Driving ranges lose hours each day to a tractor and driver collecting balls, and must stop play while they do it. Range operators need an autonomous golf ball collector that sweeps the grass while players hit, takes its load to the station, empties itself, recharges and goes out again. They buy through dealers, compare machines on their own turf, and expect range staff to do the servicing. It is a premium product, so reliability matters more than the lowest price.

It works outdoors from spring to autumn, in rain, on wet and uneven grass, and stray balls will land on it. It must not press balls into soft turf or scuff the grass when it turns. It must stop when it touches something, and when anyone strikes a clear stop control on top. Once that control has been struck, it may only start again on purpose. Staff must be able to push a dead machine away.

The station exists already. It has a ball pit under a flush grille, and sprung charging contacts on both sides.

The maker builds groundscare machines. It can pay for injection moulds up to about half a metre across, but not larger, and two fitters assemble each machine with hand tools.

| Target or limit | Value |
|---|---|
| Yearly volume | 300 |
| Load | 350 balls of 42.67 mm and 45.9 g, 16 kg |
| Strip cleared in one pass | at least 850 mm |
| Speed | 1 m/s |
| Slope, fully loaded | 25% |
| Running time | 4 h |
| Recharge | within 100 min |
| Width, length, height | at most 1,500, 1,300, 600 mm |
| Empty mass | at most 100 kg |
| Push before it stops | at most 250 N |
| Station contacts | 175 and 221 mm above ground, 29 V, 15 A |
| Pit grille | 1,000 mm wide, 500 mm long |

# The design

**What the range asks of the machine**

Empty mass is aimed at 85 kg, but the pieces add up to 90 kg, so the loaded machine weighs 106 kg. On a 25% slope gravity pulls back with 106 × 9.81 × 0.243 = 253 N. Grass adds about a tenth of the weight, some 101 N, so the tyres must push with 354 N.

For the nose I take half the loaded weight, 520 N, and let it land on a single outer caster. The machine also meets things it cannot see. The skirt clears 105 mm, and whatever hangs lower has to bend or stay clear of a 42.67 mm ball.

**Picking balls without a motor**

A driven brush would need its own motor and would draw on the battery for four hours. Free-rolling discs need neither. They roll over a ball, pinch it and carry it up behind them. Twenty HDPE discs stand 45 mm apart. Their webs leave 40 mm and their rims 39 mm, both less than a ball. The grip is estimated at 4.4 N and is still to be tested.

The discs are 294 mm across. A 200 mm disc would lift a ball's centre to only 179 mm, below the basket's lip at 190 mm.

One rigid drum would scrub the turf in every turn, so the discs run as five separate groups of four. Each has its own 6004 bearings on a 20 mm shaft that does not turn. The shaft's ends slide in upright slots, so the roller rises and falls 25 mm each way and leans 3°.

A comb of 19 stainless fingers turns the rising balls into the basket. A second comb in front pushes balls back onto the grass when the machine reverses.

The discs span 861 mm. Two angled rubber blades at the nose funnel in balls from a strip 942 mm wide.

**Turning on the spot**

Four driven wheels would climb better. But two more gearmotors with brakes add 10.6 kg before any wheels, and fixed wheels scuff the grass in turns. I use two driven wheels at the rear and five casters in front.

Casters fixed to the frame would lift a drive wheel on uneven ground. They therefore hang on one aluminium beam that rocks 3° each way on a central pin, and within that range the machine stands on three points. With 520 N on one outer caster, swivelled outward to 528 mm from the middle, the rubber stop at 431 mm takes 520 × 528 / 431 = 637 N. Its bracket is 6 mm stainless steel. A blow on an outer caster goes through a stop plate into the front wall, which spares the pin.

**Drive**

The tyres are 450 mm across, so each wheel needs 354 × 0.225 / 2 = 40 N m. A 250 W motor gives 0.8 N m at 3,000 rpm. Through a 70:1 planetary gearbox at 88% that is 49 N m rated, and 98 N m at the peak. Speed is 3,000 / 70 = 43 rpm, or 1.0 m/s.

Each wheel has its own 25 mm shaft in two 6005 bearings, 39 mm apart. With 500 N on the wheel the outer bearing carries 500 × 70 / 39 = 900 N. A side push of 250 N at the ground adds 250 × 225 / 39 = 1,440 N, still well below its static rating of about 6.5 kN.

A spring-applied brake of 1.5 N m holds 105 N m at the wheel. Two locking knobs release the brakes, for pushing a dead machine.

A rubber blade ahead of each drive wheel turns balls out of its track. In reverse the wheel would still press balls into the turf, so a second blade behind it turns them inward, under the machine. All four carriers are alike, and allow for 100 N at the blade's tip.

**Emptying into the pit**

Tipping the whole basket is the obvious way. It is 318 mm long, so hinged at one end a tilt of 30° drops the other by 159 mm, and the underside of neither end is more than 134 mm above the ground. Instead, the rear half of the basket is a trough that swings open by 50°.

A full load turns the trough with 9 N m. The jack pushes 500 N on a lever of 57 mm shut and 25 mm open, which gives 28 and 12.5 N m, more than the load at either end. Its screw locks itself. The basket is 926 mm wide, which suits the grille.

**Frame and covers at 300 a year**

The frame is laser-cut and folded aluminium: two 5 mm side plates joined by cross members with folded ears. Its M6 screws go into pressed-in nuts, so one fitter can drive them from one side.

The shell is far too large for an injection mould the maker can afford. It is vacuum formed in ABS, which asks for draft and generous radii. Discs, bearing cups, wheel centres, console and stop lid are all under half a metre and are moulded. With 6,000 discs a year, their mould earns its cost. Shafts, hubs and bushes are turned.

**Touch, stop and restart**

The shell floats on four rubber mounts. A sensing edge wraps the nose, and two sensors watch the tail move. The controller slows the machine to 0.2 m/s before it reaches anything that the sonars see, and never reverses or turns faster than that. A large red lid on top presses two switches. They lie in series with a switch for each lid and a self-holding relay, which feeds the drives, brakes and jack. Only the start key pulls the relay in again.

**Power and wiring**

The 25.6 V, 24 Ah lithium iron phosphate pack holds 614 Wh. Its case takes 48 round cells (26650) of 4 Ah, and I allow 6.1 kg for it. Half full on average, the machine weighs 98 kg and grass holds it back with 96 N. The motors, about 80% efficient, then draw 96 × 1.0 / 0.88 / 0.8 = 136 W.

Brakes and electronics would add 24 W and the contactor's coil 12 W, and a 19.2 Ah pack would last only 2.9 h. The main board therefore holds the brakes off at half voltage, which saves 12 W, and the coil likewise, on 3 W. That makes 136 + 12 + 3 = 151 W, or 4.1 h. At 14 A the pack would take 103 min to refill, so it draws the station's full 15 A: 24 / 15 = 1.6 h. Stainless strips on each flank meet the station's contacts.

The motors, drivers and main board sit in a sealed box between the wheels. Sensors on the frame gather in two distributor boxes. The shell's cables meet in a junction box and reach the frame's electronics through one plug. A separate charge lead runs to the battery.

**Building and servicing it**

The drive box and side plates go together first in a jig, followed by the drives and electronics. Battery tray, basket, door and jack come next, then the front wall with the caster beam. The roller goes in as a unit, then the rear comb, guards, battery and wheels. The shell is fitted out separately and lowered on last. A rear-hinged service lid gives access to the inside and to two lifting eyes.

**Check against the brief**

- Load: 350 balls at 55% packing need 26 litres. The basket holds about 27, a thin margin that relies on the balls spreading evenly. To be tested. If they don't, the lip must rise.
- Strip: met in width, 942 mm; how many balls stay behind is to be tested.
- Speed: met, 1.0 m/s.
- Slope: torque is met, 49 against 40 N m. Grip is to be tested, since the tyres carry an estimated 700 N and need a friction of 0.5 on wet grass; short of that, more weight must move onto them.
- Running time: not shown. The 4.1 h worked out rests on a guessed grass drag and leaves out slopes and ageing. That is a thin margin; to be tested on wet grass. If it fails, the draw must fall, since 100 min at 15 A refills only 25 Ah.
- Recharge: 96 min worked out at 15 A, if the current doesn't taper early; to be tested.
- Size: met, 1,344 × 1,178 × 542 mm over the bumper, and 1,199 mm long with an edge round the tail, within 1,500 × 1,300 × 600.
- Mass: met. The pieces add up to an estimated 90 kg, 5 kg over my aim and 10 kg under the limit, before second edge and caster guards; to be confirmed on the scales.
- Push before stopping: missed at 1 m/s, since 53 J at 250 N takes 212 mm and the edge stands out only 21 mm. At the 0.2 m/s that the controller allows near anything the sonars see, 2.1 J takes 8 mm, or 17 mm if the force climbs evenly, and each 0.05 s before the brakes bite adds 10 mm, so the nose isn't shown to meet it: the edge's depth and the reaction time have to be worked out. What the sonars may overlook is hit at full speed, and needs closer sensing; to be tested. Missed at the tail, whose sensors may trip only at 200 N, too late to stop within 250 N. Missed on the flanks behind the sensing edge, which ends 182 mm ahead of the axle: nothing there feels a touch. A second edge must run below the charging strips and round the tail, and stop reverse and turns. The wheel housings stand about 65 mm out of the tail's rounded corners, so how the edge bends round them, and what carries it there, has to be worked out; then to be tested all round, and for clearance in the station.
- Station contacts: met, with strips at 175 and 221 mm.
- Grille: met in width, 926 of 1,000 mm, and in length: the trough opens about 90 of 500 mm. The open trough hangs 7 mm above the ground, so it may only open over the grille.
- Emptying: missed on paper. The basket's floor falls 8.5°, but a ball resting in the end of a 14 mm drain slot needs asin(7 / 21.3) = 19° to leave, so balls may stay in all 17 slots. The slots must narrow to 5 mm.
- Balls pressed into turf: missed at the casters. The drive wheels are guarded forwards and in reverse, which is to be tested, but none of the five casters is, and three of them run inside the swept strip. Each caster needs a rubber guard that swivels with it. How its bent arm holds the guard, and how that clears beam, deflectors and neighbours through a full turn, has to be worked out; then to be tested.
- Stop control: met electrically: the switches move 3.2 mm and open within 2 mm. The red lid springs back, and it is the relay that stays off.
- Stray balls on the shell: missed on paper at the red lid, elsewhere to be tested. A 1 m drop onto the red lid brings 0.45 J, and 12 N over 2 mm, or 0.024 J, trips the stop. How the lid can ignore balls but not hands has to be worked out.
- Pushing a dead machine: to be tested. The knobs free the brakes, but the wheels still turn the motors through the gearboxes.
- Scuffing in turns, and rain: to be tested.
- Servicing by range staff: to be tested. Six screws and two cables free the shell.
- Price: not costed.

**Not yet in the model that follows**

- Second edge, caster guards, narrower drain slots, closer sensing at the nose and a red lid that ignores balls: these hold up its release.

design.py (build123d, millimetres) builds the pieces and their assembly, and ends with product, the parts list, where each made piece names the folder of its shop programs. Its other words: bodies: what moves as one, the first standing still; joins: how the copies of a body hold; joints: a tree, each at 0 in the pose drawn; holds_by: the pair that keeps a setting, or hand, or load; stops: copies that meet at the end of a range; loops: pins that close a linkage; couples: gears, screws, belts and cables; followers: pushed along until they touch; rolls: how it runs on the floor; cables: drawn only; order: each copy with the way it comes from, and how far; show: about six seconds of the product at work; along: threaded on before the wire is fixed; in_place: wound, tied or threaded where it sits; carries: the load of its use; yearly: how many are made in a year; spec: the ratings, loads, sizes and flows of such a product; turn: leaves its place by turning; drives: what moves each axis; tools: tool points with their payload; unit: two parts of one bought reducer or screw. Part 1 of 4:

FILE: design.py
"""Autonomous golf ball collector: two driven wheels, five casters, a floating disc roller, a basket with a jack-driven door, and a formed shell."""
from math import atan2, copysign, cos, degrees, radians, sin, sqrt, tan

from build123d import *

# x runs across, the nose points to -y, and the origin lies on the floor under the drive axle.
# Shell, console and cross members are drawn about that origin, since they share their holes with the side plates.

# ---- Shell
SHELL_WALL = 3.5  # what 6 mm sheet thins to
SKIRT_Z, SKIRT_DRAFT, NOSE_Y, TAIL_Y = 105, 5, -826, 331
SKIRT_ARCS = [(1800, 10), (400, 82), (1200, 90)]  # radius, and heading at its end, from the middle of the nose
TAIL_R = 280
DECK_R, DECK_TOP = 4700, (0, 250, 451)
# The shoulder runs straight from the skirt's crease (x, y, z) to the deck's edge (x, y).
SHOULDER = [(0, -812, 262, 0, -735), (215, -799, 263, 200, -722), (385, -762, 266, 338, -697), (510, -679, 270, 435, -643), (590, -557, 272, 487, -563),
            (624, -425, 272, 496, -450), (637, -270, 266, 463, -260), (638, -60, 252, 400, -45), (630, 140, 236, 342, 140), (590, 380, 214, 258, 380)]
SHELL_EDGE_R, BLEND_R = 18, 8
HUMP_R, HUMP_Z, HUMP_X, HUMP_EDGE_R = 282, 215, (425, 632), 16
POD_R, POD_TILT, POD_EDGE_R, SCOOP_R, SCOOP_AT, SCOOP_EDGE_R = 38, 5, 10, 75, (0, -34, 31), 15
PODS = [(-401, -720, 313), (0, -778, 310), (401, -720, 313)]
SONAR_THREAD, SONAR_HOLE, SONAR_FACE = 25, 25.5, 30  # each sonar clamps its holder to the wall with one nut
SONAR_HOLDER = [(SONAR_HOLE, 0, 0.3), (46, 0), (54, 1), (54, 7, 1.5), (42, 7), (SONAR_FACE + 1, 2), (SONAR_HOLE, 2, 0.3)]
BUMPER_Z, BUMPER_HIGH, BUMPER_OUT, BUMPER_END, CAP_LONG = 128, 22, 21, -182, 14
BUMPER_HEADINGS = [0, 8, -8, 35, -35, 62, -62, 88, -88]  # where its screws sit
STRIP_SIZE, STRIP_Y, STRIP_Z, STUD_PITCH = (186, 11, 3), -51, (175, 221), 140
STUD_SLEEVE, STUD_WASHER, LUG_T = (5.3, 8, SHELL_WALL), (5.3, 15, 1.2), 1  # the nut clamps strip, sleeve, washer and lug, so no contact rests on the plastic
MOUNT_D, MOUNT_HIGH, FRONT_MOUNT, REAR_MOUNT = 25, 20, (395, -539), (300, 279, 225)  # four upright rubber bobbins, which a bump shears
TAIL_BRACKET, TAIL_SCREW_Z, TAIL_SCREW_PITCH = (60, 14, 290), 274, 32  # its width, its reach ahead of the bobbin, and its top
# Buffers just inside nose and tail take a hard bump off the bobbins; a push of 200 N on the tail trips a reverse sensor first
NOSE_BUFFER, NOSE_BUFFER_X, TAIL_GAP, TAIL_BUFFER_X, REVERSE_X, TAIL_Z = (30, 35), 110, 18, 250, 350, 192
CONSOLE_CABLE = (0, 200, 30)  # x, y and diameter of the cable hole in the deck

# ---- Service lid, its hatch, its ledge and its swan-neck hinges
LID_WALL, LID_GAP, LID_DRAFT, LID_EDGE_R = 3.7, 4.5, 3, 9
LEDGE_Z, LEDGE_TILT = 410, 7  # the plane of the lid's rim
LEDGE_W, LEDGE_END, FOOT_AT, FOOT_HIGH = 56, (57, 82), 45.5, 3  # riser, tip and rubber foot are measured from the mount
LEDGE_TONGUE, LEDGE_FLANGE = (190, 150), (730, 16)  # the floor of the finger recess, and the fold that stiffens the bar
LID = [(150, -662, 1400), (460, -610, 125), (450, -380, 1050), (358, -26, 40), (286, -20, 18), (286, 50, 14), (142, 50, 14), (102, -50, 60), (0, -72, 250)]
RIB_COUNT, RIB_PITCH, RIB_GAP, RIB_HIGH, RIB_Y, RIB_DRAFT = 13, 55.5, 13, (4.5, 2), (-494, -266), 60
GRIP_W, GRIP_Y, GRIP_R = 112, -629, 6
HINGE_X, HINGE_Y, HINGE_ON_LID, LID_OPEN = 240, 150, -25, 100
HINGE_BRACKET, HINGE_DEPTHS, HINGE_PITCH, GLUE_LINE = (60, 36, 52), (20, 40), 40, 0.15
NECK_R, NECK_W, NECK_ARC, ARM_T = 121, 18, (12, 98), 6
STRUT_ON_LID, STRUT_HIGH, STRUT_STROKE, STRUT_BRACKET = -90, 18, 350, (50, 30, 28)  # two gas struts hold the lid open and end its travel
CATCH_Y, STRIKE_T = -545, 2  # the magnet that keeps it shut
LID_SWITCH_AT, LID_SWITCH_HIGH, LID_MAGNET = (70, -600), 20, (12, 3)  # each lid holds a switch of the stop chain closed while it is shut

# ---- Console and stop lid
MOULD_WALL = 3
CROWN_R, CROWN_TOP = 900, (0, 325, 520)
CONSOLE_NOSE = [(0, -38, 180), (84, -10, 50), (128, 114, 7)]
CONSOLE_BODY = [(80, 55, 7), (110, 110, 30), (156, 294, 20)]
TOP_POD, TOP_POD_R = (0, -13, 497), 43
PANEL_Z, PANEL_TILT = 450, 7  # the keypad's panel
STOP_LID, STOP_RIM = [(118, 70, 8), (166, 322, 26)], 10
TONGUE_X, TONGUE_Y, SHOULDER_Y = 65, 85, 121
STOP_PIN, STOP_PIN_AT, STOP_RANGE = (6, 242, 1), (99, 12), (-1.08, 78)  # diameter, length and lead-in
STOP_PIN_SEAT, STOP_PIN_EYE = 5.9, 6.3  # tight and knurled in the console, free in the lid
STOP_RIB_AT, STOP_RIB_GAP = (50, 278), 3.4  # two ribs land on the panel before the switches bottom
STOP_SWITCH_AT, SWITCH_HOLE, PLUNGER_TOP, PLUNGER_TRAVEL = (105, 268), 12.2, 18, 4
KEYPAD_Y, KEYPAD_SIZE, KEYPAD_WINDOW = 190, (150, 100, 4), (132, 82)
CONSOLE_BOSSES = [(s * 92, y) for s in (-1, 1) for y in (138, 232)]

# ---- Frame: sections are (y, z) along one face of the sheet
FRAME_X, PLATE_T, WALL_T, SHEET_T, THIN_T = 470, 5, 4, 3, 2
M4_HOLE, M5_HOLE, M6_HOLE, M8_HOLE, GLAND_HOLE, CLINCH_HOLE = 4.5, 5.5, 6.6, 8.2, 16.2, 8.7
WIDE_WASHER = (6.4, 18, 1.6)  # DIN 9021, wherever a screw bears on plastic or rubber
SIDE_PLATE = [(-556, 156, 6), (-495, 156, 30), (-440, 58, 20), (10, 52), (165, 52, 12), (165, 135, 12), (256, 150, 10), (256, 205, 10), (80, 296, 30), (-170, 296, 15), (-185, 356, 8), (-255, 356, 8), (-275, 306, 20), (-556, 306, 6)]
WALL_Y, WALL_Z, WALL_TOP, WALL_EAR, EAR_HIGH = -556, 160, 50, (216, 301), 36
WALL_FOOT = [(32, 400), (52, 280)]  # its lower flange: width and half length
BOX_Y, BOX_Z, BOX_RIM = 72, (165, 282), 26
FOAM_T, FOAM_FITTED = 6, 4  # closed-cell foam under the cover and the battery's strap, squeezed by a third
SEAL_T = 1  # seals under the glands and screws that pass into the drive box and the boxed units; plugs, knobs and breather come with O-rings
COVER_SCREWS = [(k * 147, s * (BOX_Y + 16)) for s in (-1, 1) for k in range(-3, 4)] + [(s * (FRAME_X - 16), 0) for s in (-1, 1)]
GLAND_X, SOCKET_X, BREATHER_X, GLAND_Z = (200, 232, -200), (-264, -332), 330, 245  # the glands grip 5 to 10, and take cables of 6 and 7
TRAY_Y, TRAY_Z, TRAY_FLANGES, TRAY_EAR, SHELF = 104, 160, (32, 55), (116, 250), (60, 18)  # a shelf under each rear mount: its width, and its reach ahead of the bobbin
TRAY_TAIL = (430, 294)  # its rear flange stops short of the shell's corners: half its length, and the floor's edge beyond it
BAR_Y, BAR_Z, BAR_HIGH, EYE_X = (-250, -190), 355, 36, 370  # two lifting eyes stand on the bar, under the service lid
COMB, FINGER_W, FINGER_ROOT, COMB_SCREWS = [(-312, 168), (-296, 252), (-250, 305), (-250, 350)], 20, 42, (-400, -135, 135, 400)
FRONT_COMB, FRONT_COMB_WEB, FRONT_COMB_Y, FRONT_COMB_SCREWS = [(-447, 95), (-561, WALL_Z), (-590, WALL_Z)], 13, -578, (-315, -135, 135, 315)
BASKET = [(-212, 181), (-236, 190), (-236, 94), (-62, 68), (-65, 52)]  # with the door it holds 27 litres below its lip; 350 balls take 26
SLOT_W, SLOT_PITCH, SLOT_COUNT = 14, 52, 17  # drains for grass and water
BARRIER_AT = (-110, 185)  # under the lip, so the basket reads full before it spills

PLOUGH_T, BLADE_T, BLADE_SLEEVE, BLADE_HOLE = 5, 10, (6.4, 10, 9), 9.7  # the blade grips its sleeves, which set the squeeze under the washers
GUARD_Y, GUARD_ANGLE, GUARD_BLADE, GUARD_Z = -345, 46, (6, 166), (18, 100)  # ahead of each drive wheel
REAR_GUARD_Y = 170  # behind each drive wheel, where the same carrier turns balls inward
GUARD_LEGS, GUARD_HIGH, GUARD_HOLES, GUARD_BOLTS = (70, 84), 40, (-19, -72), (26, 54)
DEFLECTOR_TIP, DEFLECTOR_ANGLE, DEFLECTOR_BLADE = (478, -672), 45, [(0, 12, 4), (168, 12, 4), (168, 100, 10), (106, 137, 10), (8, 137, 6)]
DEFLECTOR_TAB, CARRIER_Z, BLADE_BOLTS = (36, 92, 74), 98, [(28, 116), (86, 116)]

# ---- Drive: profiles are (diameter, distance along the axle, chamfer)
AXLE_Z, TYRE_X, TYRE_W, LUGS, LUG_DEEP, LUG_GAP = 225, 550, 70, 24, 7, 24
RIM_R, WHEEL_WALL, WHEEL_RIBS, WHEEL_PAD = 196, 4, 12, 8
WHEEL_SLEEVE = (M6_HOLE, 10, WHEEL_WALL)  # the screws clamp these steel sleeves, which drive the plastic
GEAR_RATIO, GEARBOX_X, MOTOR_X, BRAKE_X = 70, 467, 355, 250
GEARBOX_PCD, MOTOR_PCD, BRAKE_PCD, WHEEL_PCD = 72, 96, 56, 76
DRIVE_BEARINGS_X, SEAL_X, SLEEVE_X, HUB_X, HUB_LONG = (474, 513), 526.5, 525, 536, 34
# From the gearbox's face. A 6005 is pressed into each end of the housing by its outer ring, up to the shoulder between them; the seal has a step of its own.
HOUSING = [(46.98, 0.5, 0.5), (56, 0.5, 0.5), (56, 8), (90, 8, 0.5), (90, 18, 0.5), (60, 18), (60, 67, 1), (52, 67, 0.5), (52, 59.5), (46.98, 59.5, 0.5), (46.98, 46), (42, 46), (42, 19), (46.98, 19)]
# The inboard bearing is tight on the shaft; the outboard one slides on, and the end screw clamps both with spacer, sleeve and hub.
SHAFT = [(0, -28), (19.98, -28, 1), (19.98, 3.5), (30, 3.5, 0.3), (30, 7, 0.3), (25.01, 7), (25.01, 19), (24.98, 19.1), (24.98, 102.5, 0.5), (0, 102.5)]
KEYS = [(6, 6, 25, -13.5, 20, 3.5), (8, 7, 28, 86, 25, 4)]  # DIN 6885: width, height, length, middle, shaft, depth of the seat
SLEEVE = [(25.05, 0, 0.3), (32, 0, 0.3), (32, 11, 0.8), (25.05, 11, 0.3)]
HUB = [(25, 0, 0.5), (46, 0, 0.5), (46, 12), (96, 12, 0.5), (96, 22, 0.5), (44.5, 22), (44.5, HUB_LONG, 1), (25, HUB_LONG, 0.5)]
HUB_KEYWAY = (8, 15.8)  # DIN 6885 for a shaft of 25: width, and floor from the axis
END_TAP = 20  # depth of the M8 holes in the ends of shafts
RELEASE_X, RELEASE_TRAVEL, LEVER_PIVOT, LEVER_T = 212, 6, (244, 266.5), 3  # a knob on the box's cover presses each brake's release lever, and locks down

# ---- Roller
ROLLER_Y, DISC_R, DISC_PITCH, GROUPS, GROUP_DISCS = -390, 147, 45, 5, 4
# The webs stand 40 apart and the rims 39, under a ball's 42.67: they grip it with 4.4 N, and still hold it where each has warped by 1
DISC_WEB, DISC_RIM, DISC_RAMP, DISC_BORE, ROD_PCD, ROD_LONG = 5, 6, (19, 6), 50.5, 80, 170
DISC_GATE = (20, 3)  # a thin plate in the middle, under the sprue
TIE_SPRING = (6.2, 12.5, 4.1)  # as fitted; 190 N on each rod is 2.3 MPa on the posts, hot or cold
CUP_D, CUP_WALL, CUP_SEAT, ROLLER_SHAFT_D = 100, 4, (41.9, 12), 19.95  # for the 6004, whose inner rings slide on
WAVE_SPRING = (20.6, 26)  # it holds the five groups against the far collar with more than a turn's scrub of 75 N, and lets them grow
MAGNET_R, MAGNET_D, JAM_DISCS, JAM_Z = 106, 18, (3, 2, 2, 1, 0), 183  # one disc of each group carries a magnet past a sensor in the front wall
JAM_REACH = 30  # each sensor reaches from the wall into the gap beside that disc, ahead of the balls' way
# Each end of the shaft rides in an upright slot of its side plate, so the roller rises, falls and leans with the turf
ROLLER_X, FLOAT, SLOT_SLEEVE, SLIDE_PLAY = 466.5, 25, (16, 12), 0.3
SLIDE_BUSH, SLIDE_FLATS, SLIDE_FLANGE = [(15.9, 0, 0.3), (36, 0, 0.3), (36, 11.8, 0.5), (15.9, 11.8, 0.3)], 24, 3  # tight on the stop sleeve; its flats keep the shaft from turning
STOP_SLEEVE = [(8.5, 0, 0.3), (SLOT_SLEEVE[0], 0, 0.3), (*SLOT_SLEEVE, 0.5), (8.5, SLOT_SLEEVE[1], 0.3)]
ROLLER_SHAFT = [(0, -ROLLER_X), (ROLLER_SHAFT_D, -ROLLER_X, 1), (ROLLER_SHAFT_D, ROLLER_X, 1), (0, ROLLER_X)]
COLLAR_WIDE, SMALL_COLLAR, SHAFT_COLLAR = 11, (17, 28, 10), (26, 38, 14.5)  # shoulder, outside, and the screw's distance from the axis

# ---- Door and jack
DOOR = [(-56, 65), (15, 60), (82, 134)]  # a trough: it is the rear half of the basket
DOOR_PIVOT, DOOR_OPEN, DOOR_EAR, DOOR_SENSOR_AT = (50, 131), 50, (12, 97, 40), (8, 101)  # the sensor loses the ear when the door stands 17 mm open
PIVOT_BUSH = [(10.2, -3.4, 0.3), (22, -3.4, 0.3), (22, 0), (14.1, 0), (14.1, 6, 0.5), (10.2, 6, 0.3)]  # shut in between plate and screw head, with 0.6 of side play
BUSH_SEAT, BUSH_FLANGE, SHOULDER_LONG, SHOULDER_THREAD = 14, 4, 12.2, 13
CLEVIS, CLEVIS_PIN_AT, CLEVIS_PITCH, JACK_Y = (44, 44, 41), 29, 24, 270
CLEVIS_PIN = [(0, -48), (7.95, -48, 0.5), (7.95, -45.05), (6, -45.05), (6, -44.3), (7.95, -44.3), (7.95, 0), (13, 0), (13, 3, 0.5), (0, 3)]  # groove for DIN 6799-6

# ---- Casters: three across the nose and one outboard of each deflector, on one rocking beam
BEAM_Y, BEAM_Z, BEAM_TUBE, BEAM_KNEE, BEAM_SWEEP, BEAM_BEND_R = -745, 170, (50, 40, 3), 270, 36.5, 150
CRUSH_HOLE = 12  # sleeves take the squeeze of the screws that pass through the beam
CASTER_PITCH, OUTER_CASTER, BEAM_TIP = 198, 286, 30  # the outer ones are measured along the beam from its knee
CASTER_R, CASTER_W, TRAIL, ROD_D, ROD_BEND_R = 50, 44, 28, 12.7, 18
STEM_D, STEM_Z = 11.99, 134.5  # the stem is ground for its two 6001
CASTER_ARM = [(0, 0, 208), (0, 0, 122), (-52, 14, 97), (-52, TRAIL, CASTER_R), (32, TRAIL, CASTER_R)]
SWIVEL_Z, SWIVEL_LONG, SWIVEL_SEAT = 146, 50, 36
SWIVEL = [(27.98, 0, 0.3), (46, 0, 0.5), (46, 4), (35.95, 4), (35.95, 44), (35.6, 45), (35.6, 50, 0.5), (27.98, 50, 0.3), (27.98, 42), (24, 42), (24, 8), (27.98, 8)]  # seats for two 6001
ROCK_Z, ROCK = 220, 3  # a swivelled outer caster clears the skirt with the buffer squeezed
ROCKER_T, ROCKER_BOLT_X, ROCKER_BOLT_Z, ROCKER_BORE = 20, (-64, -36, 36, 64), 177, 25
NOSE_BRACKET, NOSE_Z = [(146, WALL_Y), (100, WALL_Y), (36, -691.5)], (195, 300)
BEAM_PIN = [(0, -ROCKER_T), (24.95, -ROCKER_T, 1), (24.95, 152.5, 1), (0, 152.5)]
BEAM_BUSH, BEAM_BUSH_SEAT = [(25.2, -4, 0.3), (38, -4, 0.3), (38, 0), (30.1, 0), (30.1, 8, 0.5), (25.2, 8, 0.3)], 30
BUFFER_AT, BUFFER_HIGH, BUFFER_BRACKET, BUFFER_T = (431, -626), 15, (54, 88, 66), 6
DEFLECTOR_BOLTS = (138, 168)  # along the beam from its knee
# A blow on an outer caster goes through these plates into the front wall, 1 mm behind them, and spares the beam's pin
YAW_STOP, YAW_STOP_T = [(366, -686, 4), (420, -647, 8), (404, -600, 20), (404, WALL_Y - 1, 3), (366, WALL_Y - 1, 3)], 6

# ---- Electrics
BATTERY_SIZE, BATTERY_Y, STRAP_W, STRAP_TAB, STRAP_PLAY = (330, 112, 88), 178, 50, 30, 2.4  # four rubber pips of 3 take up the play
BOARD_SIZE, BOARD_HOLES, STANDOFF_HIGH = (150, 110, 1.6), [(i * 69, j * 49) for i in (-1, 0, 1) for j in (-1, 1)], 12
PLUGS = {"supply": (50, 46), "jack": (-50, 46), "shell": (-24, 46), "front sensors": (20, 46), "rear sensors": (-32, -7), "battery": (-67, 0), "left brake": (67, 22), "right brake": (-67, 22),
         "contactor": (67, 0), "left driver": (67, -24), "right driver": (-67, -24), "computer": (20, -46)}
COIL_AT, ANTENNA_AT, SOCKET_AT, TRUNK_AT = (-268, 240), (120, 0), (-120, 20), (-365, 288)
SENSOR_BOX, FRONT_BOX_AT, REAR_BOX_AT = (120, 36, 24), (-270, 287), (0, 40)  # every sensor on the frame plugs into one of these
JUNCTION_Y = 272  # the face of the shell's junction box
CLIP_HIGH = 10  # from a cable clip's foot to the middle of its tie
DECK_CLIPS = [(476, -440, 95), (441, -270, 104), (385, -70, 108), (320, 110, 108), (285, 215, 121)]  # x, y and heading, beside the hatch
NOSE_CLIPS, PLATE_CLIPS = [(170, -690, 0), (330, -668, 18)], [(-400, 292), (-230, 292), (-90, 284), (60, 284)]
FOOT_CLIPS, RISER_CLIP, TAIL_CLIP, COVER_CLIPS = [(x, -597) for x in (225, 80, -80)], (-75, 245), (150, 232), [(380, 52), (160, 52)]

SIDES = (-1, 1)
UP, DOWN, AHEAD, ASTERN, ACROSS = (0, 0, 1), (0, 0, -1), (0, -1, 0), (0, 1, 0), (1, 0, 0)


# ======== Geometry that many pieces share
def tangent(angle):
    return tan(radians(angle))


def polar(radius, angle):
    return Vector(radius * cos(radians(angle)), radius * sin(radians(angle)))


def along(point, axis, x_dir=None):
    """The place at that point whose z runs along the axis."""
    return Plane(point, x_dir=x_dir, z_dir=axis).location


def behind(place, depth):
    """The place on the far side of what a screw passes, facing the other way."""
    return place * Pos(0, 0, -depth) * Rot(180, 0, 0)


def ring_of(pcd, count, first=0):
    return [Pos(polar(pcd / 2, first + 360 * k / count)) for k in range(count)]


def seen_from(place, point):
    """A point of the product in the coordinates of a place."""
    return (place.inverse() * Pos(Vector(point))).position


def both_sides(half):
    """The corners of a symmetric outline, from those of its +x half."""
    return [*half, *[(-c[0], *c[1:]) for c in reversed(half) if c[0]]]


def outline(corners, grow=0):
    """A face from corners (x, y, radius), listed anticlockwise, and grown all round."""
    runs = []
    for before, here, after in zip(corners[-1:] + corners[:-1], corners, corners[1:] + corners[:1]):
        at = Vector(here[:2])
        a, b = (at - Vector(before[:2])).normalized(), (Vector(after[:2]) - at).normalized()
        turn = atan2(a.cross(b).Z, a.dot(b))
        way, out = (1 if turn > 0 else -1), Vector(a.Y + b.Y, -a.X - b.X).normalized()
        at += out * grow / cos(turn / 2)
        r = max(here[2] + way * grow, 0) if len(here) > 2 and here[2] else 0
        reach = r * abs(tan(turn / 2))
        runs.append((at - a * reach, at - out * way * r * (1 / cos(turn / 2) - 1), at + b * reach))
    edges = []
    for run, following in zip(runs, runs[1:] + runs[:1]):
        if (run[2] - run[0]).length > 1e-6:
            edges.append(Edge.make_three_point_arc(*run))
        if (following[0] - run[2]).length > 1e-6:
            edges.append(Edge.make_line(run[2], following[0]))
    return Face(Wire(edges))


def oblong(x, y, long, wide, radius):
    return [(x + i * long / 2, y + j * wide / 2, radius) for i, j in ((-1, -1), (1, -1), (1, 1), (-1, 1))]


def drafted(corners, z0, z1, draft, grow=0):
    """A prism on that outline from z0 to z1, which narrows on the way by its draft."""
    lean = abs(z1 - z0) * tangent(draft)
    return Solid.make_loft([(Pos(0, 0, z) * outline(corners, g)).outer_wire() for z, g in ((z0, grow), (z1, grow - lean))], ruled=True)


def chamfered(profile):
    """The corners (radius, z) of a turned profile (diameter, z, chamfer), with its chamfers cut."""
    points, corners = [Vector(p[0] / 2, p[1]) for p in profile], []
    for before, here, after, p in zip(points[-1:] + points[:-1], points, points[1:] + points[:1], profile):
        cut = [here + (other - here).normalized() * p[2] for other in (before, after)] if len(p) > 2 else [here]
        corners += [(c.X, c.Y) for c in cut]
    return corners


def tube(bore, outside, long):
    return [(bore, 0, 0.3), (outside, 0, 0.3), (outside, long, 0.3), (bore, long, 0.3)]


def half_section(profile):
    return Plane.XZ * outline(chamfered(profile))


def bend_radius(t):
    return t if t < 3 else t + 1 if t < 6 else 2 * t


def strip(points, t):
    """The section of a folded sheet: the points run along one face, and the metal lies to their left."""
    points, r = [Vector(p) for p in points], bend_radius(t)
    ways, near, far = [(b - a).normalized() for a, b in zip(points, points[1:])], [], []
    for at, a, b in zip(points, ways[:1] + ways, ways + ways[-1:]):
        turn, other = a.cross(b).Z, at + Vector(-a.Y - b.Y, a.X + b.X) * t / (1 + a.dot(b))
        radii = (0, 0) if abs(turn) < 1e-9 else (r + t, r) if turn > 0 else (r, r + t)
        near.append((at.X, at.Y, radii[0]))
        far.append((other.X, other.Y, radii[1]))
    return outline(near + far[::-1])


def between_ears(t, reach=FRAME_X):
    """Half the length of a cross member, up to the bends of its ears."""
    return reach - t - bend_radius(t)


def stretch(a, b):
    """The place in the middle of the stretch a-b of a section: x across the robot, y from a to b, z into the metal."""
    a, b = Vector(0, *a), Vector(0, *b)
    return along((a + b) / 2, Vector(1, 0, 0).cross(b - a), (1, 0, 0))


def ears(a, b, t, high=EAR_HIGH, reach=FRAME_X, lip=0):
    """The two tabs that are folded up at the ends of the stretch a-b, to lie on the side plates; a lip turns inward at their top."""
    wide, section = (Vector(b) - Vector(a)).length, strip([(between_ears(t, reach) - 2, 0), (reach, 0), (reach, high), *[(reach - lip, high)] * (lip > 0)], t)
    ear = stretch(a, b) * Solid.extrude(Plane.XZ.offset(-wide / 2) * section, (0, -wide, 0))
    return [ear, ear.mirror(Plane.YZ)]


def free_corners(part, t):
    """The outside corners of a folded blank."""
    flats = [f for f in part.faces().filter_by(GeomType.PLANE) if any(abs(e.length - t) < 1e-4 for e in f.edges())]
    owners = {}
    for face in flats:
        for edge in face.edges().filter_by(lambda e: abs(e.length - t) < 1e-4):
            owners.setdefault(edge, []).append(face)
    small = {e: sorted(f, key=lambda face: len(face.edges())) for e, f in owners.items() if len(f) == 2}
    return [e for e, (a, b) in small.items() if len(a.edges()) == 4 and a.area > 12 * t and (a.center() - e.center()).dot(b.normal_at()) < -1]


def holes(places, diameter, depth):
    """Drills into the part being built, at each place against its z."""
    with Locations(*[place * Pos(0, 0, 0.5 - depth / 2) for place in places]):
        Cylinder(diameter / 2, depth + 1, mode=Mode.SUBTRACT)


def ball(centre, radius):
    """A sphere with its poles and seam out of the way."""
    return Solid.make_sphere(radius, Plane(centre, x_dir=DOWN, z_dir=(1, 0, 0)))


def edges_between(first, second):
    """The edges at which two sets of faces meet."""
    others = {e for f in second for e in f.edges()}
    return [e for f in first for e in f.edges() if e in others]


def creases(part, foot):
    """The sharp edges above a body's foot."""
    owners = {}
    for face in part.faces():
        for edge in face.edges():
            owners.setdefault(edge, []).append(face)
    return [e for e, f in owners.items() if len(f) == 2 and (e @ 0.5).Z > foot + 1 and f[0].normal_at(e @ 0.5).get_angle(f[1].normal_at(e @ 0.5)) > 5]


def arch(radius, legs, flare):
    """A round top about the origin on two legs that spread downward."""
    x, y, _ = polar(radius, flare)
    foot = x + (y + legs) * tangent(flare)
    return Face(Wire([Edge.make_three_point_arc((x, y), (0, radius), (-x, y)), *Wire.make_polygon([(-x, y), (-foot, -legs), (foot, -legs), (x, y)], close=False).edges()]))


def on_deck(x, y, below=0):
    """The point of the deck over (x, y), or of a face that lies so far below it."""
    return Vector(x, y, DECK_CENTRE.Z + sqrt((DECK_R - below) ** 2 - x ** 2 - (y - DECK_CENTRE.Y) ** 2))


def skirt_normal(heading):
    return polar(1, heading - 90)


def skirt_arcs():
    """Centre, radius and the two headings of each arc of the skirt's +x half."""
    at, heading, arcs = Vector(0, NOSE_Y), 0, []
    for radius, end in SKIRT_ARCS:
        centre = at - skirt_normal(heading) * radius
        arcs.append((centre, radius, heading, end))
        at, heading = centre + skirt_normal(end) * radius, end
    return arcs + [(Vector(at.X - TAIL_R, TAIL_Y - TAIL_R), TAIL_R, 90, 180)]


def on_skirt(heading, z, **moved):
    """The place on the skirt's outside where it faces that heading; x or y moves it along a flat."""
    centre, radius = next(arc[:2] for arc in skirt_arcs() if abs(heading) <= arc[3])
    out = skirt_normal(heading)
    at = Vector(centre.X * (-1 if heading < 0 else 1), centre.Y) + out * (radius - (z - SKIRT_Z) * tangent(SKIRT_DRAFT))
    return along((moved.get("x", at.X), moved.get("y", at.Y), z), out + (0, 0, tangent(SKIRT_DRAFT)), Vector(UP).cross(out))


def pod_face(at):
    """The face of a sonar pod; it looks ahead and a little up."""
    return along(at, (0, -1, tangent(POD_TILT)), (1, 0, 0))


def under_deck(side, x, y, wall):
    """The place of a hinge bracket that is bonded under the deck or the lid."""
    at = on_deck(side * x, y, wall + GLUE_LINE)
    return along(at, (0, y - DECK_CENTRE.Y, at.Z - DECK_CENTRE.Z), (side, 0, 0))


def deck_normal(x, y, below, heading=0):
    """The place on the underside of the deck or the lid; its z points down."""
    at = on_deck(x, y, below + 0.03)
    down = (DECK_CENTRE - at).normalized()
    return along(at, down, polar(1, heading) - down * polar(1, heading).dot(down))


def on_beam(side, distance, z):
    """The point of the beam's swept end, so far from its knee."""
    x, y, _ = polar(distance, BEAM_SWEEP)
    return Vector(side * (BEAM_KNEE + x), BEAM_Y + y, z)


def on_plate(side, y, z):
    """The place on a side plate's outer face."""
    return along((side * (FRAME_X + PLATE_T), y, z), (side, 0, 0))


def on_wall(x, z, proud=0):
    return along((x, WALL_Y - proud, z), AHEAD, (1, 0, 0))


def inside_tail(z, gap=0):
    """The point (y, z) of a face that stands so far inside the shell's tail."""
    return TAIL_Y - (z - SKIRT_Z) * tangent(SKIRT_DRAFT) - (SHELL_WALL + gap) / cos(radians(SKIRT_DRAFT)), z


def under_dome(centre, radius, switch):
    """The place of a magnet that is bonded inside a lid, over its switch."""
    out = ((switch * Pos(0, 0, LID_SWITCH_HIGH)).position - centre).normalized()
    return along(centre + out * (radius - 0.03), -out)


def part_of(a, b, start, end):
    """The piece of the stretch a-b that lies between those distances from a."""
    way = (Vector(b) - Vector(a)).normalized()
    return [tuple(Vector(a) + way * distance)[:2] for distance in (start, end)]


def upright(point, way):
    """The place of a blade: its x runs that way along the ground, and its y points up."""
    return along(point, Vector(way).cross(Vector(UP)), way)


def wall_top(y):
    """The front wall's top flange lies a rubber mount under the ledge bar."""
    return y, LEDGE_Z + y * tangent(LEDGE_TILT) - (FOOT_HIGH + SHEET_T + MOUNT_HIGH) / cos(radians(LEDGE_TILT))


# ======== Places worked out from the sizes
DECK_CENTRE, CROWN_CENTRE = Vector(DECK_TOP) - (0, 0, DECK_R), Vector(CROWN_TOP) - (0, 0, CROWN_R)
LEDGE, PANEL = Location((0, 0, LEDGE_Z), (LEDGE_TILT, 0, 0)), Location((0, 0, PANEL_Z), (PANEL_TILT, 0, 0))
GRIP = oblong(0, GRIP_Y - 40, GRIP_W, 80, GRIP_R)
SONARS = [(pod_face(at), SHELL_WALL) for at in PODS] + [(pod_face(TOP_POD), MOULD_WALL)]
BUMPER_SCREWS = [behind(on_skirt(heading, BUMPER_Z), SHELL_WALL) for heading in BUMPER_HEADINGS]
BUMPER_LEAD = on_skirt(-90, BUMPER_Z, y=BUMPER_END - 40)
STRIPS = [on_skirt(s * 90, z, y=STRIP_Y) for s in SIDES for z in STRIP_Z]
STUDS = [at * Pos(s * STUD_PITCH / 2, 0, 0) for at in STRIPS for s in SIDES]
LIVE_STUDS = [at for at in STUDS if at.position.Y > STRIP_Y]
HATCH = both_sides(LID)
LEDGE_CENTRE = seen_from(LEDGE, DECK_CENTRE)
LEDGE_ENDS = [along((s * FRONT_MOUNT[0], FRONT_MOUNT[1], -FOOT_HIGH), UP, (s * FRONT_MOUNT[0], FRONT_MOUNT[1] - LEDGE_CENTRE.Y, 0)) for s in SIDES]  # each points down the deck's slope
MOUNTS = [LEDGE * at for at in LEDGE_ENDS] + [Pos(s * REAR_MOUNT[0], REAR_MOUNT[1], REAR_MOUNT[2] + MOUNT_HIGH + SHEET_T) for s in SIDES]
MOUNT_FEET = [at * Pos(0, 0, -SHEET_T - MOUNT_HIGH) for at in MOUNTS]
TAIL_SCREWS = [on_skirt(180, TAIL_SCREW_Z, x=s * REAR_MOUNT[0] + k * TAIL_SCREW_PITCH / 2) for s in SIDES for k in SIDES]
TAIL_BUFFERS, REVERSE_SENSORS = [[on_skirt(180, TAIL_Z, x=s * x) * Pos(0, 0, -SHELL_WALL - TAIL_GAP) for s in SIDES] for x in (TAIL_BUFFER_X, REVERSE_X)]
CONSOLE_SCREWS = [along(on_deck(x, y, SHELL_WALL + 0.08), DOWN) for x, y in CONSOLE_BOSSES]
STOP_SWITCHES = [PANEL * Pos(s * STOP_SWITCH_AT[0], STOP_SWITCH_AT[1]) for s in SIDES]
LID_SWITCHES = [PANEL * Pos(0, STOP_SWITCH_AT[1]), LEDGE * Pos(*LID_SWITCH_AT, -FOOT_HIGH)]
STOP_AXIS = PANEL * along((0, *STOP_PIN_AT), (1, 0, 0))
SHELL_BRACKETS = [under_deck(s, HINGE_X, HINGE_Y, SHELL_WALL) for s in SIDES]
LID_BRACKETS = [under_deck(s, HINGE_X - BUSH_FLANGE, HINGE_ON_LID, LID_WALL) for s in SIDES]
LID_PIVOT = (SHELL_BRACKETS[1] * Pos(0, 0, -HINGE_DEPTHS[0])).position
STRUT_TOPS = [under_deck(s, HINGE_X - BUSH_FLANGE, STRUT_ON_LID, LID_WALL) for s in SIDES]
STRUT_FEET = [LEDGE * along((s * (HINGE_X - BUSH_FLANGE), FRONT_MOUNT[1], -FOOT_HIGH), UP, (s, 0, 0)) for s in SIDES]
STRUT_HOLES, STRUT_EYE = [Pos(20, s * 15, SHEET_T) for s in SIDES], along((0, 0, STRUT_HIGH), (-1, 0, 0))
STRUT_PINS = [at * STRUT_EYE for at in STRUT_FEET] + [at * along((0, 0, -HINGE_DEPTHS[0]), (-1, 0, 0)) for at in STRUT_TOPS]
STRUT_ENDS = [[(at * Pos(0, 0, SHOULDER_LONG / 2)).position for at in STRUT_PINS[k::2]] for k in (0, 1)]
STRUTS, STRUT_SHUT = [along(foot, top - foot, ACROSS) for foot, top in STRUT_ENDS], (STRUT_ENDS[0][1] - STRUT_ENDS[0][0]).length
STRUT_OPEN = ((STRUT_ENDS[0][1] - LID_PIVOT).rotate(Axis.X, -LID_OPEN) + LID_PIVOT - STRUT_ENDS[0][0]).length
STRIKE = deck_normal(0, CATCH_Y, LID_WALL)
CATCH = along((STRIKE * Pos(0, 0, 8)).position, LEDGE.z_axis.direction, ACROSS)
CATCH_SEAT = CATCH * Pos(0, 0, -FOOT_HIGH - seen_from(LEDGE, CATCH.position).Z)
BRACKET_HOLES = [along((0, s * HINGE_PITCH / 2, -HINGE_DEPTHS[1]), (-1, 0, 0)) for s in SIDES]

AXLES = [along((0, 0, AXLE_Z), (s, 0, 0), (0, s, 0)) for s in SIDES]
ROLLER = along((0, ROLLER_Y, DISC_R), (1, 0, 0), (0, 1, 0))
GROUP_PLACES = [ROLLER * Pos(0, 0, (k - GROUPS // 2) * GROUP_DISCS * DISC_PITCH) for k in range(GROUPS)]
DISC_PLACES = [Pos(0, 0, (k - 1.5) * DISC_PITCH) for k in range(3)] + [Pos(0, 0, 1.5 * DISC_PITCH) * Rot(180, 0, 60)]  # the fourth is turned round
CUP_Z = 1.5 * DISC_PITCH + DISC_WEB / 2 + CUP_WALL
CUP_PLACES = [Rot(180, 0, 0) * Pos(0, 0, CUP_Z), Pos(0, 0, CUP_Z)]
END_GAP = ROLLER_X - COLLAR_WIDE - GROUPS // 2 * GROUP_DISCS * DISC_PITCH - CUP_Z  # from the last bearing to its collar
SPACER, END_SPACER = [tube(20.3, 26, long) for long in (GROUP_DISCS * DISC_PITCH - 2 * CUP_Z, END_GAP)]
BEARING_SPACER = tube(25.1, 31, HOUSING[-3][1] - HOUSING[-2][1])
LEAN = degrees(atan2(FLOAT, FRAME_X + PLATE_T))
DISC_MAGNETS = [at * DISC_PLACES[k] * Pos(MAGNET_R, 0) for at, k in zip(GROUP_PLACES, JAM_DISCS)]
JAM_SENSORS = [behind(on_wall(at.position.X + copysign(DISC_PITCH / 2, at.position.X), JAM_Z), WALL_T) for at in DISC_MAGNETS]
LEVER_SWING = degrees(atan2(RELEASE_TRAVEL, LEVER_PIVOT[0] - RELEASE_X - 3))

DOOR_AXIS = Vector(0, *DOOR_PIVOT)
CLEVISES = [stretch(*DOOR[1:]), Pos(0, JACK_Y, TRAY_Z)]
JACK_TIP, JACK_FOOT = [(at * Pos(0, 0, -CLEVIS_PIN_AT)).position for at in CLEVISES]
JACK, JACK_LONG = along(JACK_FOOT, JACK_TIP - JACK_FOOT, (-1, 0, 0)), (JACK_TIP - JACK_FOOT).length
JACK_STROKE = JACK_LONG - ((JACK_TIP - DOOR_AXIS).rotate(Axis.X, DOOR_OPEN) + DOOR_AXIS - JACK_FOOT).length

STEMS = [on_beam(-1, OUTER_CASTER, 0), *[Vector(k * CASTER_PITCH, BEAM_Y) for k in (-1, 0, 1)], on_beam(1, OUTER_CASTER, 0)]
CASTER_AXLES = [along(at + (0, TRAIL, CASTER_R), (1, 0, 0)) for at in STEMS]
SWIVEL_SPACER = tube(12.5, 17, SWIVEL_LONG - 16)
BEAM_TOP, BEAM_BOTTOM, BEAM_BACK = BEAM_Z + BEAM_TUBE[1] / 2, BEAM_Z - BEAM_TUBE[1] / 2, BEAM_Y + BEAM_TUBE[0] / 2
BEAM_PATH = [on_beam(-1, OUTER_CASTER + BEAM_TIP, BEAM_Z), on_beam(-1, 0, BEAM_Z), on_beam(1, 0, BEAM_Z), on_beam(1, OUTER_CASTER + BEAM_TIP, BEAM_Z)]
BEAM = Pos(0, BEAM_Y, BEAM_Z)
ROCKER_SLEEVE, DEFLECTOR_SLEEVE = [tube(M6_HOLE, CRUSH_HOLE - 0.2, size - BEAM_TUBE[2]) for size in BEAM_TUBE[:2]]
ROCKER_BOLTS = [along((x, BEAM_BACK - BEAM_TUBE[0], ROCKER_BOLT_Z), AHEAD) for x in ROCKER_BOLT_X]
NOSE_BOLTS = [along((s * NOSE_BUFFER_X, BEAM_BACK, BEAM_Z), ASTERN) for s in SIDES]
DEFLECTOR_SCREWS = [Pos(on_beam(s, d, BEAM_TOP)) for s in SIDES for d in DEFLECTOR_BOLTS]
DEFLECTORS = [Location((s * DEFLECTOR_TIP[0], DEFLECTOR_TIP[1], 0), (0, 0, s * DEFLECTOR_ANGLE)) for s in SIDES]
ROCK_PIN = along((0, BEAM_BACK + ROCKER_T, ROCK_Z), ASTERN)
BUFFER_Z = ROCK_Z + (BUFFER_AT[0] + MOUNT_D / 2) * tangent(ROCK) - (ROCK_Z - BEAM_TOP) / cos(radians(ROCK)) + BUFFER_HIGH
BUFFER_BRACKETS = [Pos(s * BUFFER_AT[0], WALL_Y, BUFFER_Z) for s in SIDES]
BUFFER_HOLES = [along((s * 14, -BUFFER_T, 46), AHEAD) for s in SIDES]
GUARD = [tuple(polar(GUARD_LEGS[0], GUARD_ANGLE))[:2], (0, 0), (0, -GUARD_LEGS[1])]
GUARDS = [along((s * (FRAME_X + PLATE_T), GUARD_Y, GUARD_Z[1] - GUARD_HIGH / 2), (0, 0, s), (s, 0, 0)) for s in SIDES]
GUARD_OUTLINE = oblong(sum(GUARD_BLADE) / 2, (GUARD_HIGH - GUARD_Z[1] + GUARD_Z[0]) / 2, GUARD_BLADE[1] - GUARD_BLADE[0], GUARD_Z[1] - GUARD_Z[0], 4)
GUARD_FACE = Rot(0, 0, GUARD_ANGLE) * along((0, -PLOUGH_T, 0), AHEAD, ACROSS)  # the face of the carrier that the blade lies on
REAR_GUARDS = [Pos(0, REAR_GUARD_Y - GUARD_Y) * at for at in GUARDS]
REAR_FACE = Rot(0, 0, GUARD_ANGLE) * along((0, 0, 0), ASTERN, ACROSS)  # behind the wheel, the blade lies on the carrier's other face
GUARD_BLADES = [upright((at * face * Pos(0, 0, BLADE_T / 2)).position, (at * face).x_axis.direction) for guards, face in ((GUARDS, GUARD_FACE), (REAR_GUARDS, REAR_FACE)) for at in guards]
DEFLECTOR_BLADES = [upright((at * Pos(-s * BLADE_T / 2, 0)).position, at.y_axis.direction) for s, at in zip(SIDES, DEFLECTORS)]
BLADE_SEATS = {"guard blade": [at * GUARD_FACE * Pos(x, 0) for at in GUARDS for x in GUARD_BOLTS],
               "deflector blade": [at * along((0, y, z), (-s, 0, 0)) for s, at in zip(SIDES, DEFLECTORS) for y, z in BLADE_BOLTS],
               "rear blade": [at * REAR_FACE * Pos(x, 0) for at in REAR_GUARDS for x in GUARD_BOLTS]}

BOX_FLOOR, COVER_Z, TRAY_TOP = BOX_Z[0] + SHEET_T, BOX_Z[1] + FOAM_FITTED, TRAY_Z + SHEET_T
BOARD = Pos(0, 0, BOX_Z[0] + STANDOFF_HIGH)
GLANDS, SOCKETS, BREATHERS = [[along((x, BOX_Y, GLAND_Z), ASTERN, (1, 0, 0)) for x in row] for row in (GLAND_X, SOCKET_X, [BREATHER_X])]
TRUNK_GLAND, JACK_GLAND = behind(on_wall(*TRUNK_AT), WALL_T), Pos(-230, 228, TRAY_TOP)
COVER_PORTS = [Pos(*at, COVER_Z + SHEET_T) for at in (ANTENNA_AT, SOCKET_AT, PLUGS["rear sensors"], (-RELEASE_X, 0), (RELEASE_X, 0))]
EYES = [Pos(s * EYE_X, sum(BAR_Y) / 2, BAR_Z) for s in SIDES]
STRAP_HIGH, STRAP_FOOT = BATTERY_SIZE[2] + FOAM_FITTED, BATTERY_SIZE[0] / 2 + 24
BASKET_EARS = [part_of(*BASKET[1:3], 17, 46), part_of(*BASKET[2:4], 60, 160)]
# Boxed units: where each stands, the sheet that it is screwed to, its size, and the pitch of its two M4 holes
UNITS = {"Motor driver": ([Pos(s * 172, 0, BOX_FLOOR) * Rot(0, 0, 90) for s in SIDES], SHEET_T, (104, 66, 30), 84),
         "Contactor": ([Pos(106, 0, BOX_FLOOR) * Rot(0, 0, 90)], SHEET_T, (60, 40, 48), 44),
         "Minus bar": ([Pos(-106, 0, BOX_FLOOR) * Rot(0, 0, 90)], SHEET_T, (70, 22, 20), 50),
         "Computer": ([along((0, SHEET_T - BOX_Y, 238), ASTERN, (1, 0, 0))], SHEET_T, (130, 64, 26), 110),
         "Fuse holder": ([Pos(262, 236, TRAY_TOP)], SHEET_T, (70, 28, 26), 50),
         "Main switch": ([Pos(380, 200, TRAY_TOP)], SHEET_T, (66, 56, 44), 50),
         "Front sensor box": ([on_wall(*FRONT_BOX_AT)], WALL_T, SENSOR_BOX, 100),
         "Rear sensor box": ([Pos(*REAR_BOX_AT, COVER_Z + SHEET_T)], SHEET_T, SENSOR_BOX, 100),
         "Junction box": ([behind(on_skirt(180, 330, x=0), SHELL_WALL)], SHELL_WALL, (140, 64, 34), 116)}
UNIT_SCREWS = {name: [behind(at * Pos(s * pitch / 2, 0), t) for at in places for s in SIDES] for name, (places, t, _, pitch) in UNITS.items()}


def plate_bolts(points, t, washer=0):
    return [(on_plate(s, y, z) * Pos(0, 0, washer), washer + PLATE_T + t) for s in SIDES for y, z in points]


# The M6 bolts of the frame: the place of each head, and its grip
BOLTS = {"box": plate_bolts([(s * 48, AXLE_Z + k * 37) for s in SIDES for k in SIDES], SHEET_T, SEAL_T),
         "wall": plate_bolts([(WALL_Y + 23, z) for z in (WALL_EAR[0] + 16, WALL_EAR[1] - 16)], WALL_T),
         "tray": plate_bolts([(y, TRAY_Z + 21) for y in (TRAY_EAR[0] + 18, TRAY_EAR[1] - 18)], SHEET_T),
         "basket": plate_bolts([tuple((stretch(a, b) * Pos(0, k * 18, 21)).position)[1:] for (a, b), row in zip(BASKET_EARS, ((0,), (-1.8, 1.8))) for k in row], SHEET_T),
         "bar": plate_bolts([(sum(BAR_Y) / 2 + s * 11, BAR_Z - 21) for s in SIDES], SHEET_T),
         "guard": [(on_plate(s, bend + y, GUARD_Z[1] - GUARD_HIGH / 2) * Pos(0, 0, PLOUGH_T), PLATE_T + PLOUGH_T) for s in SIDES for bend in (GUARD_Y, REAR_GUARD_Y) for y in GUARD_HOLES],
         "comb": [(along((x, BAR_Y[0] - THIN_T, BAR_Z - 21), AHEAD), THIN_T + SHEET_T) for x in COMB_SCREWS],
         "front comb": [(along((x, FRONT_COMB_Y, WALL_Z - SHEET_T), DOWN), SHEET_T + WALL_T) for x in FRONT_COMB_SCREWS],
         "nose": [(on_wall(s * (NOSE_BRACKET[0][0] - 18), z, WALL_T), 2 * WALL_T) for s in SIDES for z in (NOSE_Z[0] + 17, NOSE_Z[1] - 17)],
         "buffer": [(at * hole, WALL_T + BUFFER_T) for at in BUFFER_BRACKETS for hole in BUFFER_HOLES],
         "coil": [(on_wall(COIL_AT[0] + s * 82, COIL_AT[1], WALL_T), 2 * WALL_T) for s in SIDES],
         "strap": [(Pos(s * STRAP_FOOT, BATTERY_Y, TRAY_TOP + SHEET_T), 2 * SHEET_T) for s in SIDES],
         "lever": [(CLEVISES[0] * Pos(0, s * CLEVIS_PITCH / 2, SHEET_T), 2 * SHEET_T) for s in SIDES],
         "jack": [(CLEVISES[1] * Pos(0, s * CLEVIS_PITCH / 2, SHEET_T), 2 * SHEET_T) for s in SIDES],
         "strut": [(at * hole, 2 * SHEET_T) for at in STRUT_FEET for hole in STRUT_HOLES],
         "hinge": [(at * hole * Pos(0, 0, ARM_T), ARM_T + SHEET_T) for at in LID_BRACKETS for hole in BRACKET_HOLES],
         "tail": [(at * Pos(0, 0, WIDE_WASHER[2]), WIDE_WASHER[2] + SHELL_WALL + SHEET_T) for at in TAIL_SCREWS],
         **{name: [(at * Pos(0, 0, BLADE_SLEEVE[2] + WIDE_WASHER[2]), BLADE_SLEEVE[2] + WIDE_WASHER[2] + PLOUGH_T) for at in seats] for name, seats in BLADE_SEATS.items()}}
# Every one goes into a clinch nut, so it is driven from one side: the copies that carry each set's nuts, in equal shares
CLINCHED = {"box": ["Drive box-1"], "basket": ["Basket-1"], "strut": ["Ledge bar-1"], "lever": ["Clevis-1"], "jack": ["Clevis-2"], "guard": ["Side plate-1", "Side plate-2"],
            **dict.fromkeys(["wall", "front comb", "nose", "buffer", "coil"], ["Front wall-1"]), **dict.fromkeys(["tray", "strap"], ["Battery tray-1"]), **dict.fromkeys(["bar", "comb"], ["Comb bar-1"]),
            "hinge": ["Hinge bracket-3", "Hinge bracket-4"], "tail": ["Tail bracket-1", "Tail bracket-2"],
            "guard blade": ["Wheel guard-1", "Wheel guard-2"], "deflector blade": ["Right deflector-1", "Left deflector-1"], "rear blade": ["Wheel guard-3", "Wheel guard-4"]}
FRAME_NUTS = [(behind(*bolt), CLINCHED[name][k * len(CLINCHED[name]) // len(bolts)]) for name, bolts in BOLTS.items() for k, bolt in enumerate(bolts)]
# Shoulder screws: the face that each seats on, and that sheet's thickness. Door and service lid; those of the struts follow them.
# Their nuts take 4 N m and thread lock: the shoulder then bears on the sheet with 100 MPa.
PIVOTS = [(along((s * FRAME_X, *DOOR_PIVOT), (-s, 0, 0)), PLATE_T) for s in SIDES] + [(along((s * HINGE_X, LID_PIVOT.Y, LID_PIVOT.Z), (-s, 0, 0)), SHEET_T) for s in SIDES]


def bolt_holes(*sets):
    holes([at for name in sets for at, _ in BOLTS[name]], M6_HOLE, 12)


def nut_holes(copy, place=Location()):
    """The holes for the clinch nuts of that copy, which lies at that place."""
    holes([place.inverse() * at for at, host in FRAME_NUTS if host == copy], CLINCH_HOLE, PLATE_T + 1)


# ======== Shell, lids and console
def skirt_plan(grow):
    arcs = skirt_arcs()
    arcs = [(Vector(-c.X, c.Y), r, -b, -a) for c, r, a, b in arcs[:0:-1]] + [(*arcs[0][:2], -arcs[0][3], arcs[0][3])] + arcs[1:]
    edges = [Edge.make_three_point_arc(*(c + skirt_normal(h) * (r + grow) for h in (a, (a + b) / 2, b))) for c, r, a, b in arcs]
    flats = [Edge.make_line(a @ 1, b @ 0) for a, b in zip(edges, edges[1:] + edges[:1]) if (a @ 1 - b @ 0).length > 1]
    return Face(Wire(edges + flats))

def shoulder(inset):
    """The ruled face between skirt and deck, running past both."""
    rows = [(Vector(s * x, y, z), on_deck(s * u, v)) for s, half in ((-1, SHOULDER[:0:-1]), (1, SHOULDER)) for x, y, z, u, v in half]
    knots = [0]
    for a, b in zip(rows, rows[1:]):
        knots.append(knots[-1] + ((b[0] - a[0]).length + (b[1] - a[1]).length) / 2)
    face = Face.make_surface_from_curves(*[Edge.make_spline([low + (high - low) * t for low, high in rows], parameters=knots) for t in (-0.25, 1.2)])
    if inset:
        steps, down = [k / 40 for k in range(41)], -inset if face.normal_at(0.5, 0.5).Z > 0 else inset
        face = Face.make_surface_from_curves(*[Edge.make_spline([face.position_at(u, v) + face.normal_at(u, v) * down for u in steps], parameters=steps) for v in (0, 1)])
    return face


def hull(inset, foot):
    """Skirt, shoulder and deck."""
    with BuildPart() as part:
        plan = Pos(0, 0, foot) * skirt_plan((SKIRT_Z - foot) * tangent(SKIRT_DRAFT) - inset / cos(radians(SKIRT_DRAFT)))
        extrude(plan, DECK_TOP[2] + 20 - foot, dir=UP, taper=SKIRT_DRAFT)
        add(ball(DECK_CENTRE, DECK_R - inset), mode=Mode.INTERSECT)
        halves = part.part.split(shoulder(inset), Keep.BOTH)
        add(max((s for half in halves for s in half.solids()), key=lambda s: s.volume), mode=Mode.REPLACE)
        deck, slope = part.faces().filter_by(GeomType.SPHERE), part.faces().filter_by(GeomType.BSPLINE)
        skirt = [f for f in part.faces() if f not in deck + slope]
        fillet(edges_between(deck, slope) + edges_between(deck + slope, skirt), SHELL_EDGE_R - inset)
    return part.part


def hump(inset, foot):
    """The wheel housing on the +x side."""
    with BuildPart() as part:
        section = Plane.YZ.offset(HUMP_X[0] - 20) * Pos(0, HUMP_Z) * arch(HUMP_R - inset, HUMP_Z - foot, 3)
        extrude(section, HUMP_X[1] - HUMP_X[0] + 40, dir=(1, 0, 0))
        for x, way, draft in ((HUMP_X[0], -1, 3), (HUMP_X[1], 1, SKIRT_DRAFT)):
            split(bisect_by=Plane((x, 0, SKIRT_Z), z_dir=(way, 0, tangent(draft))).offset(-inset), keep=Keep.BOTTOM)
        cheeks = [f for f in part.faces() if abs(f.normal_at().X) > 0.9]
        fillet([e for f in cheeks for e in f.edges() if e.center().Z > foot + 1], HUMP_EDGE_R - inset)
    return part.part


def pod(inset):
    """A sonar's hood, behind its face at the origin."""
    with BuildPart() as part:
        extrude(Pos(0, 0, -inset) * arch(POD_R - inset, 70, 9), 110, dir=DOWN)
        fillet([e for e in part.faces().sort_by(Axis.Z)[-1].edges() if e.center().Y > -69], POD_EDGE_R - inset)
    return part.part


def shell_form(inset, foot):
    """The shell as one solid; with an inset, the room inside it."""
    with BuildPart() as part:
        add(hull(inset, foot))
        add([ball(Vector(at) + SCOOP_AT, SCOOP_R + inset) for at in PODS], mode=Mode.SUBTRACT)
        fillet(creases(part.part, foot), SCOOP_EDGE_R - inset)
        wheel_house, hood = hump(inset, foot), pod(inset)
        add([wheel_house, wheel_house.mirror(Plane.YZ), *[pod_face(at) * hood for at in PODS]])
        fillet(creases(part.part, foot), BLEND_R + inset)
    return part.part


# Drilled holes of the shell: places on its outside, and their diameter
SHELL_HOLES = [([pod_face(at) for at in PODS], SONAR_HOLE), ([behind(at, SHELL_WALL) for at in BUMPER_SCREWS] + [BUMPER_LEAD], M5_HOLE), (STUDS, M8_HOLE), (TAIL_SCREWS, M6_HOLE),
               ([Pos(on_deck(x, y)) for x, y in CONSOLE_BOSSES] + UNIT_SCREWS["Junction box"], M4_HOLE), ([Pos(on_deck(*CONSOLE_CABLE[:2]))], CONSOLE_CABLE[2])]


def make_shell():
    with BuildPart() as part:
        add(shell_form(0, SKIRT_Z))
        add(shell_form(SHELL_WALL, SKIRT_Z - 20), mode=Mode.SUBTRACT)
        with BuildPart(mode=Mode.SUBTRACT):
            extrude(Pos(0, 0, 320) * outline(HATCH, LID_GAP), 140, dir=UP)
            for places, diameter in SHELL_HOLES:
                with Locations(*[at * Pos(0, 0, -SHELL_WALL / 2) for at in places]):
                    Cylinder(diameter / 2, SHELL_WALL + 3)
    return part.part


def make_ledge_bar():
    """It spans the hatch, carries the lid, and stands on the front mounts; its cranked ends are bonded under the deck."""
    riser, tip = LEDGE_END
    centre = seen_from(LEDGE_ENDS[1], LEDGE_CENTRE)
    under = [(u, centre.Z + sqrt((DECK_R - SHELL_WALL - GLUE_LINE - SHEET_T) ** 2 - (u - centre.X) ** 2)) for u in (tip, riser + SHEET_T)]
    section = strip([*under, (riser + SHEET_T, -SHEET_T), (0, -SHEET_T)][::-1], SHEET_T)
    with BuildPart() as part:
        with BuildSketch(Plane.XY.offset(-FOOT_HIGH)):
            with Locations((0, FRONT_MOUNT[1])):
                SlotCenterToCenter(2 * FRONT_MOUNT[0], LEDGE_W)
                RectangleRounded(*LEDGE_TONGUE, 12, align=(Align.CENTER, Align.MAX))
        extrude(amount=-SHEET_T)
        back = FRONT_MOUNT[1] + LEDGE_W / 2
        fold = [(back + SHEET_T + bend_radius(SHEET_T) + 1, -FOOT_HIGH - down) for down in (LEDGE_FLANGE[1], 0)]
        extrude(Plane.YZ * strip([*fold, (back - 2, -FOOT_HIGH)], SHEET_T), LEDGE_FLANGE[0] / 2, both=True)
        for at in LEDGE_ENDS:
            extrude(at * (Plane.XZ * section), LEDGE_W / 2, both=True)
        fillet(free_corners(part.part, SHEET_T), 4)
        holes([*LEDGE_ENDS, LEDGE.inverse() * CATCH_SEAT], M6_HOLE, 4)
        holes([LEDGE.inverse() * LID_SWITCHES[1]], SWITCH_HOLE, 4)
        nut_holes("Ledge bar-1", LEDGE)
    return part.part


def make_tail_bracket():
    """It stands on a rear mount, and lies against the inside of the tail."""
    (wide, ahead, top), seat = TAIL_BRACKET, REAR_MOUNT[2] + MOUNT_HIGH
    with BuildPart() as part:
        extrude(Plane.YZ * strip([(REAR_MOUNT[1] - ahead, seat), inside_tail(seat), inside_tail(top)], SHEET_T), wide / 2, both=True)
        fillet(free_corners(part.part, SHEET_T), 6)
        holes([Pos(0, REAR_MOUNT[1], seat + SHEET_T)], M6_HOLE, 4)
        nut_holes("Tail bracket-2", Pos(REAR_MOUNT[0], 0))
    return part.part


def make_strut_bracket():
    long, foot, high = STRUT_BRACKET
    with BuildPart() as part:
        extrude(Plane.XZ * strip([(0, high), (0, 0), (foot, 0)], SHEET_T), long / 2, both=True)
        fillet(free_corners(part.part, SHEET_T), 6)
        holes(STRUT_HOLES, M6_HOLE, 4)
        holes([STRUT_EYE], M8_HOLE, 4)
    return part.part


def rib(k, inset):
    """The kth raised strip of the lid, counted from the middle: a wedge that gets lower toward the rear."""
    x, half = k * RIB_PITCH, (RIB_PITCH - RIB_GAP) / 2
    front, rear = on_deck(x, RIB_Y[0] + k * k / 4, -RIB_HIGH[0]), on_deck(x, RIB_Y[1], -RIB_HIGH[1])
    way, long = (rear - front).normalized(), (rear - front).length
    across, corners = way.cross(front - DECK_CENTRE).normalized(), oblong(0, long / 2, 2 * half, long, 4)
    if abs(k) == RIB_COUNT // 2:
        corners = [(-half, 0, 4), (half + 10, 8, 42), (-half + 14, long, 4), (-half, long, 4)]
        corners = corners if k > 0 else [(-u, v, r) for u, v, r in reversed(corners)]
    top = Plane(front, x_dir=across, z_dir=across.cross(way)).offset(-inset)
    return top * drafted(corners, 0, -RIB_HIGH[0] - 1, -RIB_DRAFT, -inset * tangent(45 - RIB_DRAFT / 2))
